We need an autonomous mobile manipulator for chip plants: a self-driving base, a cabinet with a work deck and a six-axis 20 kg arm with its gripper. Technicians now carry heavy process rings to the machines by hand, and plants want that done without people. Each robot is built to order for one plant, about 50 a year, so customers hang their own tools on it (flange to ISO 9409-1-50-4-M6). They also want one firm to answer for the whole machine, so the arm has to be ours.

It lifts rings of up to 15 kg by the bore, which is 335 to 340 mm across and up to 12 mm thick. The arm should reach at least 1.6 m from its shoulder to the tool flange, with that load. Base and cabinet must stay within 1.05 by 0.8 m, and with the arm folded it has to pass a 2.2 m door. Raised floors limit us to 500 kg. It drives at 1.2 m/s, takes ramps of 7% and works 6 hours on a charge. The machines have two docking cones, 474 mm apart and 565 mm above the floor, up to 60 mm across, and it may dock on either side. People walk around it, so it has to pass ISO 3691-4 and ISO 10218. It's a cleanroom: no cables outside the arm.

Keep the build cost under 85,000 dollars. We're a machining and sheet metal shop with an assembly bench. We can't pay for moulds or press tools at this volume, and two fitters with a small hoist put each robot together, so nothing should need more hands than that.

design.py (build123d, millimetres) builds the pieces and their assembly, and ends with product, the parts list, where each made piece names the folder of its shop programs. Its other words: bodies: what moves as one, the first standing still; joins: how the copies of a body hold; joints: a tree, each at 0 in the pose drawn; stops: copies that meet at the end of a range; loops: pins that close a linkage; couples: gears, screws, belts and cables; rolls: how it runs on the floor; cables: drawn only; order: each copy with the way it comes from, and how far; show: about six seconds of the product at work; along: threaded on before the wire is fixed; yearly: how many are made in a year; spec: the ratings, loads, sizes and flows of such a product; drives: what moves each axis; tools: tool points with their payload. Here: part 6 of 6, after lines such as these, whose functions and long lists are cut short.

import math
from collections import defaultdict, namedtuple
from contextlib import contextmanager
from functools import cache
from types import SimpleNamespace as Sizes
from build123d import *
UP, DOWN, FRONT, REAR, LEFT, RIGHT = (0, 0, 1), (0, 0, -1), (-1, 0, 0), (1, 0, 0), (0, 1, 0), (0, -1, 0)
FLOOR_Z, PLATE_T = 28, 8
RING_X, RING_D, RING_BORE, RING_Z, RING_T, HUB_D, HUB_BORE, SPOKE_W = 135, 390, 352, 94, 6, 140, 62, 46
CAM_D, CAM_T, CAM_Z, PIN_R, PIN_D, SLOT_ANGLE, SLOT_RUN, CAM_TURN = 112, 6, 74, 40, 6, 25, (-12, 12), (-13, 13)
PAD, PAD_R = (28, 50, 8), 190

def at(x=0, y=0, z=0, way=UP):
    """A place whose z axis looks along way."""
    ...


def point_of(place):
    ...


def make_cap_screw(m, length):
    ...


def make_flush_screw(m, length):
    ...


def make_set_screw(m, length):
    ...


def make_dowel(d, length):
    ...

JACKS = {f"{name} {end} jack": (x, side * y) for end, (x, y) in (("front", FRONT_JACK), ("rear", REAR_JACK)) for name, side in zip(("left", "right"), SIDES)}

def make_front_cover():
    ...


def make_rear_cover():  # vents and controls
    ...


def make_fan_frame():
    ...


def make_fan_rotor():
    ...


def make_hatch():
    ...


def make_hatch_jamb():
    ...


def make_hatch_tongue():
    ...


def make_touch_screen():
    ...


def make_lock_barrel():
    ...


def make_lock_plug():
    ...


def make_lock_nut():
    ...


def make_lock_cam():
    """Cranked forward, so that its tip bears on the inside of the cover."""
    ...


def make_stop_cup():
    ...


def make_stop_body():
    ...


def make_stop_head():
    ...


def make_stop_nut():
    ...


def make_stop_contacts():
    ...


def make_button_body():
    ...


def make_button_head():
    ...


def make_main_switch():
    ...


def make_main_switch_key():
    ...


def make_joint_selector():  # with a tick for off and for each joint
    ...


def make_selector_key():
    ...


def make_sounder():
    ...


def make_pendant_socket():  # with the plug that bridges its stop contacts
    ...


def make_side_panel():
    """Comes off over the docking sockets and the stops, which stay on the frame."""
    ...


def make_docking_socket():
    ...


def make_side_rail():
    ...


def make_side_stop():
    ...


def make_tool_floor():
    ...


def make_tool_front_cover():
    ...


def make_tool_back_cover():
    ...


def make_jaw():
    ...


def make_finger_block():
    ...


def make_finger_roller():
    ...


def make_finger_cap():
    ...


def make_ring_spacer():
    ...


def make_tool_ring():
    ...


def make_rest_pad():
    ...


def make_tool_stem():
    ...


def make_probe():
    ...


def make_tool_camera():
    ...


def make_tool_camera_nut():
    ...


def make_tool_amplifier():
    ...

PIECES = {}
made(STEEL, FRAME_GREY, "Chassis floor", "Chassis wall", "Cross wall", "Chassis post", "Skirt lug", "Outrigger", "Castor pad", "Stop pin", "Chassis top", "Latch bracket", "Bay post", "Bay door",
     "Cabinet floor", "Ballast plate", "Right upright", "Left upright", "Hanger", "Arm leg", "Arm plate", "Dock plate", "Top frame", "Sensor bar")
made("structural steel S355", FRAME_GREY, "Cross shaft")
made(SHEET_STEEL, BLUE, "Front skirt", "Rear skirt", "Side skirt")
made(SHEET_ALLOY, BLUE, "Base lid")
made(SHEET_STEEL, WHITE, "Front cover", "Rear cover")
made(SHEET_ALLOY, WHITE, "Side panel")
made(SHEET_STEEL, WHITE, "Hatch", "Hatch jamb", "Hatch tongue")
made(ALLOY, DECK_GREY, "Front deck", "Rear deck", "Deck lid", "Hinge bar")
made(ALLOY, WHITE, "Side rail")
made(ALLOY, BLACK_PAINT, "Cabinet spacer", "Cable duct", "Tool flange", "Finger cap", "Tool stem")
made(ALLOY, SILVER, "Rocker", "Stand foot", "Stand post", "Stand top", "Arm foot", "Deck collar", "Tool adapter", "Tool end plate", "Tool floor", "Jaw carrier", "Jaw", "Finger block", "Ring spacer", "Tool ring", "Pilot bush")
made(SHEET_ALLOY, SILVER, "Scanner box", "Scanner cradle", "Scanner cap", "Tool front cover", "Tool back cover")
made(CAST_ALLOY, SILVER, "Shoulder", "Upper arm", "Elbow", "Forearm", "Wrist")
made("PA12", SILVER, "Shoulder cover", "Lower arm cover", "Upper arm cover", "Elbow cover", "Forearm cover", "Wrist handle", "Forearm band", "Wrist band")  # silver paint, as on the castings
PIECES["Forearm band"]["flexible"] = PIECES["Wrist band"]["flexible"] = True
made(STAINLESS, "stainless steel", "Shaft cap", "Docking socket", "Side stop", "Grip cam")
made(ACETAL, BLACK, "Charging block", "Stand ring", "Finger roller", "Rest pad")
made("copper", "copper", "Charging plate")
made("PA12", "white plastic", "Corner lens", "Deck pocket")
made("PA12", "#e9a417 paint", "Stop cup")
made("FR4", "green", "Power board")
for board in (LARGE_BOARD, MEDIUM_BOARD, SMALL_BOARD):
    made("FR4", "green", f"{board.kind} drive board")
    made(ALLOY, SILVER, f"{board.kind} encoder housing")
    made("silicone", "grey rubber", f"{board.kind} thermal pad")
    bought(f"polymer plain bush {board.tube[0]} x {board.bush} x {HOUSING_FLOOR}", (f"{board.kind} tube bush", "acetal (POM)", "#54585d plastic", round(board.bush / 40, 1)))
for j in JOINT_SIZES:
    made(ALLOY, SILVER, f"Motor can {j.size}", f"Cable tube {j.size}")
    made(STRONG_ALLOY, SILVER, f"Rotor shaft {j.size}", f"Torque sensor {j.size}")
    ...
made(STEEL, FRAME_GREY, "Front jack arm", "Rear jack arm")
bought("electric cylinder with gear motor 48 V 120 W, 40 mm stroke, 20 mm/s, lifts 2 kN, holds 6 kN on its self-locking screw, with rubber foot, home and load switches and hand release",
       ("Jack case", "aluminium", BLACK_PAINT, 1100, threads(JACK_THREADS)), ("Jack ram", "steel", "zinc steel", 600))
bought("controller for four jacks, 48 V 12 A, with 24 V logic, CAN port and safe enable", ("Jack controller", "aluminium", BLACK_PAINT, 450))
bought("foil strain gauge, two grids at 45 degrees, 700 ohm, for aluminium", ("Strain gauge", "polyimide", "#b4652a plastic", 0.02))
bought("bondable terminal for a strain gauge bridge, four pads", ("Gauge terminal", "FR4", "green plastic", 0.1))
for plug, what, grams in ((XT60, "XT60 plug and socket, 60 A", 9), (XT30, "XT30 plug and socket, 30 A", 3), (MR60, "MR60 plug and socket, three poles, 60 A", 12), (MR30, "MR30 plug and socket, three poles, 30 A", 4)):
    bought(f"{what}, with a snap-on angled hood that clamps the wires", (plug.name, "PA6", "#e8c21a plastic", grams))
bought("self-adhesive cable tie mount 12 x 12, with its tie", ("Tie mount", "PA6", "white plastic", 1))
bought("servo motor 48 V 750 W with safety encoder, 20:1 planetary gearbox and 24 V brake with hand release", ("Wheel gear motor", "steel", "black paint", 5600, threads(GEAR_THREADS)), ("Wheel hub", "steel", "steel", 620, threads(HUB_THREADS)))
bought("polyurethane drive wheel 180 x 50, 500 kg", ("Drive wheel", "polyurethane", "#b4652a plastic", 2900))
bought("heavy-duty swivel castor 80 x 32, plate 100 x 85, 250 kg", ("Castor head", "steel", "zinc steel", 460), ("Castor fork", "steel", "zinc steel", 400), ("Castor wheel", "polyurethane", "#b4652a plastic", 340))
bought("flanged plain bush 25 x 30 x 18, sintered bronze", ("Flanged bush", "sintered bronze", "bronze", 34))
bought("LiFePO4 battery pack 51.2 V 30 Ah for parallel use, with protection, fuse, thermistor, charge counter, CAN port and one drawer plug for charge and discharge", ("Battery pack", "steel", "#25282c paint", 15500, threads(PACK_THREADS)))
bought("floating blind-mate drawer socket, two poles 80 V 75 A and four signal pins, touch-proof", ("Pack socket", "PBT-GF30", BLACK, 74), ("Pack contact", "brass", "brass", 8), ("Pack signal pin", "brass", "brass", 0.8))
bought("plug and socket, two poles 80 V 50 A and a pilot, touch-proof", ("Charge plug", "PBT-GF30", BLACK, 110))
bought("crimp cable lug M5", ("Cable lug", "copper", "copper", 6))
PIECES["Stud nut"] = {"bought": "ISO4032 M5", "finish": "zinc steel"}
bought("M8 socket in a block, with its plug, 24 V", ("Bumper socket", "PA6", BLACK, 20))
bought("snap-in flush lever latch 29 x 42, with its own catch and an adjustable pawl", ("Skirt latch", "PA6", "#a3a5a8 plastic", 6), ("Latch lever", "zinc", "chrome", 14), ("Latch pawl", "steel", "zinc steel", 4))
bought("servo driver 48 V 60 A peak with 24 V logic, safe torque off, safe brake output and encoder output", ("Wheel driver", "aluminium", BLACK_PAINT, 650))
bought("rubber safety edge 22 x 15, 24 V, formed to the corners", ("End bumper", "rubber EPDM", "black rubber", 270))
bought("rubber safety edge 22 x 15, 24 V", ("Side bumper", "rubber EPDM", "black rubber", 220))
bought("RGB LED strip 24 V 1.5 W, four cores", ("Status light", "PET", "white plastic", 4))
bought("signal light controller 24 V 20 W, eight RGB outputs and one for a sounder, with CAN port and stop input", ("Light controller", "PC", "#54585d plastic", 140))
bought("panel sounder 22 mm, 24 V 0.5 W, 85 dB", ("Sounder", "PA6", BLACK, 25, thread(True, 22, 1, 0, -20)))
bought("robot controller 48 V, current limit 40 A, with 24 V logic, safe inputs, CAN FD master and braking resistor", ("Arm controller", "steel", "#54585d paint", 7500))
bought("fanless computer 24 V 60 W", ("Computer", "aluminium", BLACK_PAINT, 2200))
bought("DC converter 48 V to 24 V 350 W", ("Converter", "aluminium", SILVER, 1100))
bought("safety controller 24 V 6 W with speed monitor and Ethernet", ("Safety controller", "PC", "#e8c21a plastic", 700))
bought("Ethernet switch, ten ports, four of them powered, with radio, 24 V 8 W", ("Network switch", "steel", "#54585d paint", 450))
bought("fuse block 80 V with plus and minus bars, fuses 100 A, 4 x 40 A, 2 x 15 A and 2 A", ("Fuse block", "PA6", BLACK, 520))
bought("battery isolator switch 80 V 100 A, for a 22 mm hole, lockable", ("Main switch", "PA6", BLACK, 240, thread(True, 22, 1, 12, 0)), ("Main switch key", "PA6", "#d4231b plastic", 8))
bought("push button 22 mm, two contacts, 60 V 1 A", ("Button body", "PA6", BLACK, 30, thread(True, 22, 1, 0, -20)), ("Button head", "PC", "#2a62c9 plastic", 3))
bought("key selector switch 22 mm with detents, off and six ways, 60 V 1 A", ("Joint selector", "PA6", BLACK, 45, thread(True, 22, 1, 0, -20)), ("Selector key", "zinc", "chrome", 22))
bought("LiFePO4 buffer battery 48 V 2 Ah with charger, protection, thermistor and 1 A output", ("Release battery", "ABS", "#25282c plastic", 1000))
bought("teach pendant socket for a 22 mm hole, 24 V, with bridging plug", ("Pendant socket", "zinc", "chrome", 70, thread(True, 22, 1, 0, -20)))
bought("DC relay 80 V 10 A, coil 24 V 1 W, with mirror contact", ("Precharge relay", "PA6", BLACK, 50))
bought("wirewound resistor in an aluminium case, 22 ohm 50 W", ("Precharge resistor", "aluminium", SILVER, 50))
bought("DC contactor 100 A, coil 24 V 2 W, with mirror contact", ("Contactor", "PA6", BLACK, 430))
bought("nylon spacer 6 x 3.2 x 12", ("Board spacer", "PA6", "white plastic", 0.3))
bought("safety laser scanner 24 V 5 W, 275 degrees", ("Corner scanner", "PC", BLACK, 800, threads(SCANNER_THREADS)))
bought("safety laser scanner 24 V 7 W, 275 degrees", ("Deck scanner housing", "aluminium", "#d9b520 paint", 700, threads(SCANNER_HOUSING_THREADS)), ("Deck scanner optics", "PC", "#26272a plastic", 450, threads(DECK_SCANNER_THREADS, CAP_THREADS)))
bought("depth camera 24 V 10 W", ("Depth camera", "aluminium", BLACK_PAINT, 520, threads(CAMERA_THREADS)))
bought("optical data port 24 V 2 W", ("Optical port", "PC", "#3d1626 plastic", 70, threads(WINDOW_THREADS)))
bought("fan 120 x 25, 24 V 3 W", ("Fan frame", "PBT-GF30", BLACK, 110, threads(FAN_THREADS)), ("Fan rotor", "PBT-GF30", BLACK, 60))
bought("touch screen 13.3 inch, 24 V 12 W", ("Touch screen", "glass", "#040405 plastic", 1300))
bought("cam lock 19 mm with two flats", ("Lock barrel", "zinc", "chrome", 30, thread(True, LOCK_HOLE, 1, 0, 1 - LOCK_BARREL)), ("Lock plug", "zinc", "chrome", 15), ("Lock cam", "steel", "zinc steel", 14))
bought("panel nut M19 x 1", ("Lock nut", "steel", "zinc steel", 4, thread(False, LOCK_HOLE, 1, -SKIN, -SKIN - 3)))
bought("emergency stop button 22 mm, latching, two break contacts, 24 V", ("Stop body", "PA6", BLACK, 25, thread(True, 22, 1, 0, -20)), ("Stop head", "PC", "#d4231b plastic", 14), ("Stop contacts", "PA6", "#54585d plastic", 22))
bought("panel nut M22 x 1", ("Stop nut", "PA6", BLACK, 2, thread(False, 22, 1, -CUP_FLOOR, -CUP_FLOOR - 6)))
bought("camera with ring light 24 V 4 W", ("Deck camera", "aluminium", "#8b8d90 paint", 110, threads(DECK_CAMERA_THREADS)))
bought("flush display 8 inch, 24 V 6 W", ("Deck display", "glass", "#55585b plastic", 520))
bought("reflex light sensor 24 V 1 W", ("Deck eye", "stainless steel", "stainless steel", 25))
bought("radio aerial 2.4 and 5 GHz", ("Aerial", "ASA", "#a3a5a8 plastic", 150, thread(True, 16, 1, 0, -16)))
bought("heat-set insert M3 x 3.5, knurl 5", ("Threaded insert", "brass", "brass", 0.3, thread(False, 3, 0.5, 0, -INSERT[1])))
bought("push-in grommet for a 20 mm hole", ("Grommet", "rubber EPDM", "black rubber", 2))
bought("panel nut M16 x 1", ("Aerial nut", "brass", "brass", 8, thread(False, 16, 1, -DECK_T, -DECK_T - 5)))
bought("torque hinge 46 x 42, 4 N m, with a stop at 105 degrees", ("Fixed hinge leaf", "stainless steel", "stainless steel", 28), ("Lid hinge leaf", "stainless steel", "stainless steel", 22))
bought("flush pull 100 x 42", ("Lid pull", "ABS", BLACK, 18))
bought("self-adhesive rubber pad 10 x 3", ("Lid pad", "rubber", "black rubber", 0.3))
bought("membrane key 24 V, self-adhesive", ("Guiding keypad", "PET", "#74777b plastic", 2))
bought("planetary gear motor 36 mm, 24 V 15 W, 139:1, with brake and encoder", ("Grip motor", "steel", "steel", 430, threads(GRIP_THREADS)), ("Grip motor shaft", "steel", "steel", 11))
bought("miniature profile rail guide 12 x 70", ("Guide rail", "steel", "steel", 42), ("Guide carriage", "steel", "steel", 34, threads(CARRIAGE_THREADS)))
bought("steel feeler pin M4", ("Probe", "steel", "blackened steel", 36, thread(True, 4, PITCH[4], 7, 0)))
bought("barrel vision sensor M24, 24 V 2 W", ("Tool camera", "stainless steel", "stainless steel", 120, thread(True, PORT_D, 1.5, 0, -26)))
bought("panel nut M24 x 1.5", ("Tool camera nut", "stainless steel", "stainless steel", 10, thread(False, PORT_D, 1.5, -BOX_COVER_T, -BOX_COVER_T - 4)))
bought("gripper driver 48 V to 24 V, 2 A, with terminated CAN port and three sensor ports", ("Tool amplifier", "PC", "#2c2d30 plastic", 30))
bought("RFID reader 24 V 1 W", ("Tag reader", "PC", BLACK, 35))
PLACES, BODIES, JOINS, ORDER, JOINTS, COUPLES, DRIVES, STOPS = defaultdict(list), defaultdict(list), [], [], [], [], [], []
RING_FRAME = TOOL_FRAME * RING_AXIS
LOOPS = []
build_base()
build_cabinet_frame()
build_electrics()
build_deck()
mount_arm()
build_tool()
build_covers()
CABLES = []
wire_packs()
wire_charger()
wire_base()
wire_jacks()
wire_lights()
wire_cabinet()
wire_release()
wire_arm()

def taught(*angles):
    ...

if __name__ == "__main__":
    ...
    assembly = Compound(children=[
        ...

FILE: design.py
        *[place * make_jaw() for place in PLACES["Jaw"]],  # Jaw
        *[place * make_finger_block() for place in PLACES["Finger block"]],  # Finger block
        *[place * make_finger_roller() for place in PLACES["Finger roller"]],  # Finger roller
        *[place * make_finger_cap() for place in PLACES["Finger cap"]],  # Finger cap
        *[place * make_ring_spacer() for place in PLACES["Ring spacer"]],  # Ring spacer
        *[place * make_tool_ring() for place in PLACES["Tool ring"]],  # Tool ring
        *[place * make_rest_pad() for place in PLACES["Rest pad"]],  # Rest pad
        *[place * make_tool_floor() for place in PLACES["Tool floor"]],  # Tool floor
        *[place * make_tool_stem() for place in PLACES["Tool stem"]],  # Tool stem
        *[place * make_tool_front_cover() for place in PLACES["Tool front cover"]],  # Tool front cover
        *[place * make_tool_amplifier() for place in PLACES["Tool amplifier"]],  # Tool amplifier
        *[place * make_tool_camera() for place in PLACES["Tool camera"]],  # Tool camera
        *[place * make_tool_camera_nut() for place in PLACES["Tool camera nut"]],  # Tool camera nut
        *[place * make_tool_back_cover() for place in PLACES["Tool back cover"]],  # Tool back cover
        *[place * make_probe() for place in PLACES["Probe"]],  # Probe
        *[place * make_front_cover() for place in PLACES["Front cover"]],  # Front cover
        *[place * make_hatch_jamb() for place in PLACES["Hatch jamb"]],  # Hatch jamb
        *[place * make_hatch() for place in PLACES["Hatch"]],  # Hatch
        *[place * make_hatch_tongue() for place in PLACES["Hatch tongue"]],  # Hatch tongue
        *[place * make_touch_screen() for place in PLACES["Touch screen"]],  # Touch screen
        *[place * make_lock_barrel() for place in PLACES["Lock barrel"]],  # Lock barrel
        *[place * make_lock_plug() for place in PLACES["Lock plug"]],  # Lock plug
        *[place * make_lock_nut() for place in PLACES["Lock nut"]],  # Lock nut
        *[place * make_lock_cam() for place in PLACES["Lock cam"]],  # Lock cam
        *[place * make_stop_cup() for place in PLACES["Stop cup"]],  # Stop cup
        *[place * make_stop_body() for place in PLACES["Stop body"]],  # Stop body
        *[place * make_stop_head() for place in PLACES["Stop head"]],  # Stop head
        *[place * make_stop_nut() for place in PLACES["Stop nut"]],  # Stop nut
        *[place * make_stop_contacts() for place in PLACES["Stop contacts"]],  # Stop contacts
        *[place * make_rear_cover() for place in PLACES["Rear cover"]],  # Rear cover
        *[place * make_fan_frame() for place in PLACES["Fan frame"]],  # Fan frame
        *[place * make_fan_rotor() for place in PLACES["Fan rotor"]],  # Fan rotor
        *[place * make_main_switch() for place in PLACES["Main switch"]],  # Main switch
        *[place * make_main_switch_key() for place in PLACES["Main switch key"]],  # Main switch key
        *[place * make_button_body() for place in PLACES["Button body"]],  # Button body
        *[place * make_button_head() for place in PLACES["Button head"]],  # Button head
        *[place * make_joint_selector() for place in PLACES["Joint selector"]],  # Joint selector
        *[place * make_selector_key() for place in PLACES["Selector key"]],  # Selector key
        *[place * make_pendant_socket() for place in PLACES["Pendant socket"]],  # Pendant socket
        *[place * make_sounder() for place in PLACES["Sounder"]],  # Sounder
        *[place * make_docking_socket() for place in PLACES["Docking socket"]],  # Docking socket
        *[place * make_side_stop() for place in PLACES["Side stop"]],  # Side stop
        *[place * make_side_panel() for place in PLACES["Side panel"]],  # Side panel
        *[place * make_side_rail() for place in PLACES["Side rail"]],  # Side rail
        *[place * make_cap_screw(3, 8) for place in PLACES["Cap screw M3x8"]],  # Cap screw M3x8
        *[place * make_cap_screw(3, 10) for place in PLACES["Cap screw M3x10"]],  # Cap screw M3x10
        *[place * make_cap_screw(3, 16) for place in PLACES["Cap screw M3x16"]],  # Cap screw M3x16
        *[place * make_cap_screw(3, 20) for place in PLACES["Cap screw M3x20"]],  # Cap screw M3x20
        *[place * make_cap_screw(3, 25) for place in PLACES["Cap screw M3x25"]],  # Cap screw M3x25
        *[place * make_cap_screw(3, 30) for place in PLACES["Cap screw M3x30"]],  # Cap screw M3x30
        *[place * make_cap_screw(4, 8) for place in PLACES["Cap screw M4x8"]],  # Cap screw M4x8
        *[place * make_cap_screw(4, 10) for place in PLACES["Cap screw M4x10"]],  # Cap screw M4x10
        *[place * make_cap_screw(4, 14) for place in PLACES["Cap screw M4x14"]],  # Cap screw M4x14
        *[place * make_cap_screw(4, 16) for place in PLACES["Cap screw M4x16"]],  # Cap screw M4x16
        *[place * make_cap_screw(4, 20) for place in PLACES["Cap screw M4x20"]],  # Cap screw M4x20
        *[place * make_cap_screw(4, 35) for place in PLACES["Cap screw M4x35"]],  # Cap screw M4x35
        *[place * make_cap_screw(4, 40) for place in PLACES["Cap screw M4x40"]],  # Cap screw M4x40
        *[place * make_cap_screw(5, 10) for place in PLACES["Cap screw M5x10"]],  # Cap screw M5x10
        *[place * make_cap_screw(5, 12) for place in PLACES["Cap screw M5x12"]],  # Cap screw M5x12
        *[place * make_cap_screw(5, 16) for place in PLACES["Cap screw M5x16"]],  # Cap screw M5x16
        *[place * make_cap_screw(5, 20) for place in PLACES["Cap screw M5x20"]],  # Cap screw M5x20
        *[place * make_cap_screw(5, 25) for place in PLACES["Cap screw M5x25"]],  # Cap screw M5x25
        *[place * make_cap_screw(6, 16) for place in PLACES["Cap screw M6x16"]],  # Cap screw M6x16
        *[place * make_cap_screw(6, 20) for place in PLACES["Cap screw M6x20"]],  # Cap screw M6x20
        *[place * make_cap_screw(6, 25) for place in PLACES["Cap screw M6x25"]],  # Cap screw M6x25
        *[place * make_cap_screw(6, 30) for place in PLACES["Cap screw M6x30"]],  # Cap screw M6x30
        *[place * make_cap_screw(6, 50) for place in PLACES["Cap screw M6x50"]],  # Cap screw M6x50
        *[place * make_cap_screw(8, 16) for place in PLACES["Cap screw M8x16"]],  # Cap screw M8x16
        *[place * make_cap_screw(8, 20) for place in PLACES["Cap screw M8x20"]],  # Cap screw M8x20
        *[place * make_cap_screw(8, 30) for place in PLACES["Cap screw M8x30"]],  # Cap screw M8x30
        *[place * make_cap_screw(8, 40) for place in PLACES["Cap screw M8x40"]],  # Cap screw M8x40
        *[place * make_cap_screw(8, 50) for place in PLACES["Cap screw M8x50"]],  # Cap screw M8x50
        *[place * make_cap_screw(12, 110) for place in PLACES["Cap screw M12x110"]],  # Cap screw M12x110
        *[place * make_flush_screw(3, 8) for place in PLACES["Flush screw M3x8"]],  # Flush screw M3x8
        *[place * make_flush_screw(3, 10) for place in PLACES["Flush screw M3x10"]],  # Flush screw M3x10
        *[place * make_flush_screw(3, 12) for place in PLACES["Flush screw M3x12"]],  # Flush screw M3x12
        *[place * make_flush_screw(3, 14) for place in PLACES["Flush screw M3x14"]],  # Flush screw M3x14
        *[place * make_flush_screw(4, 10) for place in PLACES["Flush screw M4x10"]],  # Flush screw M4x10
        *[place * make_flush_screw(4, 12) for place in PLACES["Flush screw M4x12"]],  # Flush screw M4x12
        *[place * make_flush_screw(4, 14) for place in PLACES["Flush screw M4x14"]],  # Flush screw M4x14
        *[place * make_flush_screw(4, 30) for place in PLACES["Flush screw M4x30"]],  # Flush screw M4x30
        *[place * make_flush_screw(4, 60) for place in PLACES["Flush screw M4x60"]],  # Flush screw M4x60
        *[place * make_flush_screw(5, 12) for place in PLACES["Flush screw M5x12"]],  # Flush screw M5x12
        *[place * make_flush_screw(5, 16) for place in PLACES["Flush screw M5x16"]],  # Flush screw M5x16
        *[place * make_flush_screw(5, 20) for place in PLACES["Flush screw M5x20"]],  # Flush screw M5x20
        *[place * make_flush_screw(5, 35) for place in PLACES["Flush screw M5x35"]],  # Flush screw M5x35
        *[place * make_flush_screw(6, 20) for place in PLACES["Flush screw M6x20"]],  # Flush screw M6x20
        *[place * make_set_screw(3, 6) for place in PLACES["Set screw M3x6"]],  # Set screw M3x6
        *[place * make_dowel(3, 12) for place in PLACES["Dowel 3x12"]],  # Dowel 3x12
        *[place * make_dowel(3, 16) for place in PLACES["Dowel 3x16"]],  # Dowel 3x16
        *[place * make_dowel(4, 12) for place in PLACES["Dowel 4x12"]],  # Dowel 4x12
        *[place * make_dowel(4, 16) for place in PLACES["Dowel 4x16"]],  # Dowel 4x16
        *[place * make_dowel(5, 16) for place in PLACES["Dowel 5x16"]],  # Dowel 5x16
        *[place * make_dowel(5, 20) for place in PLACES["Dowel 5x20"]],  # Dowel 5x20
        *[place * make_dowel(6, 14) for place in PLACES["Dowel 6x14"]],  # Dowel 6x14
        *[place * make_dowel(6, 16) for place in PLACES["Dowel 6x16"]],  # Dowel 6x16
        *[place * make_dowel(6, 20) for place in PLACES["Dowel 6x20"]],  # Dowel 6x20
        *[place * make_dowel(6, 24) for place in PLACES["Dowel 6x24"]],  # Dowel 6x24
        *[place * make_dowel(8, 20) for place in PLACES["Dowel 8x20"]],  # Dowel 8x20
    ])

product = {
    "name": "Autonomous mobile manipulator",
    "yearly": 50,
    "pieces": PIECES,
    "bodies": dict(BODIES),
    "joins": JOINS,
    "joints": JOINTS,
    "stops": STOPS,
    "loops": LOOPS,
    "couples": COUPLES,
    "drives": DRIVES,
    "tools": [{"on": "Tool ring-1", "at": point_of(RING_FRAME * at(z=RING_Z + RING_T + PAD[2])), "payload_kg": 15}],  # 20 kg with the 5 kg gripper; holding it takes the rated torques, speeding up draws on the peaks
    "rolls": {"along": FRONT, "wheels": [["left wheel", "Drive wheel-1"], ["right wheel", "Drive wheel-2"],
                                         *[[f"{side} {end} castor wheel", f"Castor wheel-{k}"] for k, (side, end) in enumerate(((side, end) for side in ("left", "right") for end in ("front", "rear")), 1)]]},
    # 51.2 V, 100 A: two packs in parallel, plus to the fuse block's plus bar and minus to its minus bar; from there through the 100 A fuse to the main switch in the rear cover, and back to the fuse block.
    #   A pack closes its own switch once its signal pins are home and its voltage matches the bar's. By CAN it tells the computer its charge, current, temperature and faults, and warns before it cuts out.
    # Charging, 58.4 V, 30 A: the plus plate goes through the charge plug, the third contactor and a 40 A fuse to the plus bar, the minus plate to the minus bar, so that both packs charge alike.
    #   The safety controller closes that contactor only while the dock answers on the pilot plate, the wheels stand and both packs allow it; else the plates are dead.
    # 51.2 V switched: fuse block, two contactors in series and back. To start, the first closes with the precharge relay and charges the drives through the resistor; then the second closes and the relay opens.
    #   A stop drops all three, so that either contactor alone isolates the drives; their mirror contacts bar a restart if one has welded.
    #   From there through a 40 A fuse each to the arm controller and the two wheel drivers (20 A rated, 60 A peak at the motor), and through 15 A to the jack controller.
    # 24 V, 14 A (9 A used): a 15 A fuse ahead of the contactors feeds the converter, and this the power board. Its ten 5 A outlets feed light controller, the jack controller's logic, computer,
    #   safety controller with its scanners and coils, network switch, screen, display, fans, the sensors (depth camera, optical port, deck eye) and the logic of arm controller and wheel drivers.
    # Jacks, 2.5 A each: one cable a jack for motor and switches. All four run down to the floor and on until they bear the weight; their screws hold without power.
    #   The safety controller lets the wheels turn only with all jacks home and the arm folded, and lets the arm unfold only with all four loaded.
    # Lights: each strip has a four-core lead and the sounder a two-core one from the light controller. The computer sets colour, flashing and tone, with 2 s of warning before any start; the stop input forces red.
    # Wheels: each driver has a cable for motor and brake and one for the encoder. It takes its bus from the computer; a cable to the safety controller carries safe torque off, the brake's enable and the wheel's speed.
    # Arm supply: two single cores from board to board through the tubes. 6 mm2 under the 40 A fuse from the controller to J1, J2 and J3; 2.5 mm2 under each medium board's 20 A fuse to J4 and J5;
    #   1.5 mm2 under each small board's 10 A fuse to J6 and the tool. The controller plans its moves within 40 A. The bus cable runs beside the cores, with CAN FD and a brake release wire for each joint beyond.
    # Arm joints: each board has a plugged lead to its motor, brake, encoder and gauges. Motors, rated / peak: J1 and J2 36 / 53 A on 3 x 5.3 mm2; J3 17 / 29 A and J4 11 / 23 A on 3 x 2.1 mm2;
    #   J5 and J6 10 / 17 A on 3 x 1.3 mm2. A sensor's four gauges are wired to a bridge at its terminal.
    # Tool: the J6 board gives power and bus to the gripper driver, which feeds the motor with its brake and encoder, the tag reader, the camera and the guiding key.
    # Safety: a stop button at each end and the pendant's stop (two channels each), four safety edges, three scanners, reset and release button reach the safety controller, which picks the scanners' fields by the wheels' speed; all take in the folded arm with the plant's widest ring.
    #   A scanner or an edge ramps arm and wheels to a watched standstill with the power on. A stop button ramps them down, then sets safe torque off and drops the contactors; the brakes fall in,
    #   and stay in until the reset button is pressed. The arm controller's safe zones keep the links 25 mm from everything on the deck.
    # Release without drive power, 48 V, 1 A: the release battery, kept charged through a 2 A fuse, feeds the release button's second contact, the key selector and the chosen joint's wire, which opens that brake
    #   past its board's processor for as long as the button is held; a link that would fall is propped first. With the selector off, the button opens the wheels' brakes without torque.
    #   With flat packs the wheels' brakes and the jacks have their hand release, behind the skirts.
    # Data: computer to switch, screen, display, depth camera, optical port and deck eye, and by CAN to packs, wheel drivers, jack controller and light controller;
    #   switch to the three scanners, safety controller, arm controller, pendant socket, aerial and the deck cameras, which it also powers.
    "cables": CABLES,
    "order": ORDER,
    "show": [
        {"move": {"roll": 300}, "seconds": 1},
        {"move": dict.fromkeys(JACKS, FLOOR_Z), "seconds": 1.4},
        {"move": {**taught(79, -20, 14, 63, -11, -4), "grip": CAM_TURN[1]}, "seconds": 1.4},
        {"move": {"grip": CAM_TURN[0]}, "seconds": 0.4},
        {"move": taught(79, -8.5, 15.5, 62, -17, 7), "seconds": 0.5},
        {"move": taught(-10.5, 2.5, -4.5, -11, 0, -3), "seconds": 1.4},
        {"move": taught(-10.5, -11.5, -7, -11, -11.5, -14.5), "seconds": 0.6},
        {"move": {"grip": CAM_TURN[1]}, "seconds": 0.3},
        {"move": taught(-10.5, 2.5, -4.5, -11, 0, -3), "seconds": 0.5},
        {"move": {**taught(0, 0, 0, 0, 0, 0), "grip": 0}, "seconds": 0.4},
    ],
    "spec": {"grams": 470000,
             "size": [None, None, 1970], "mates": [["Tool flange-1", "PCD 50"]], "volts": 51.2, "run_hours": 6},
}
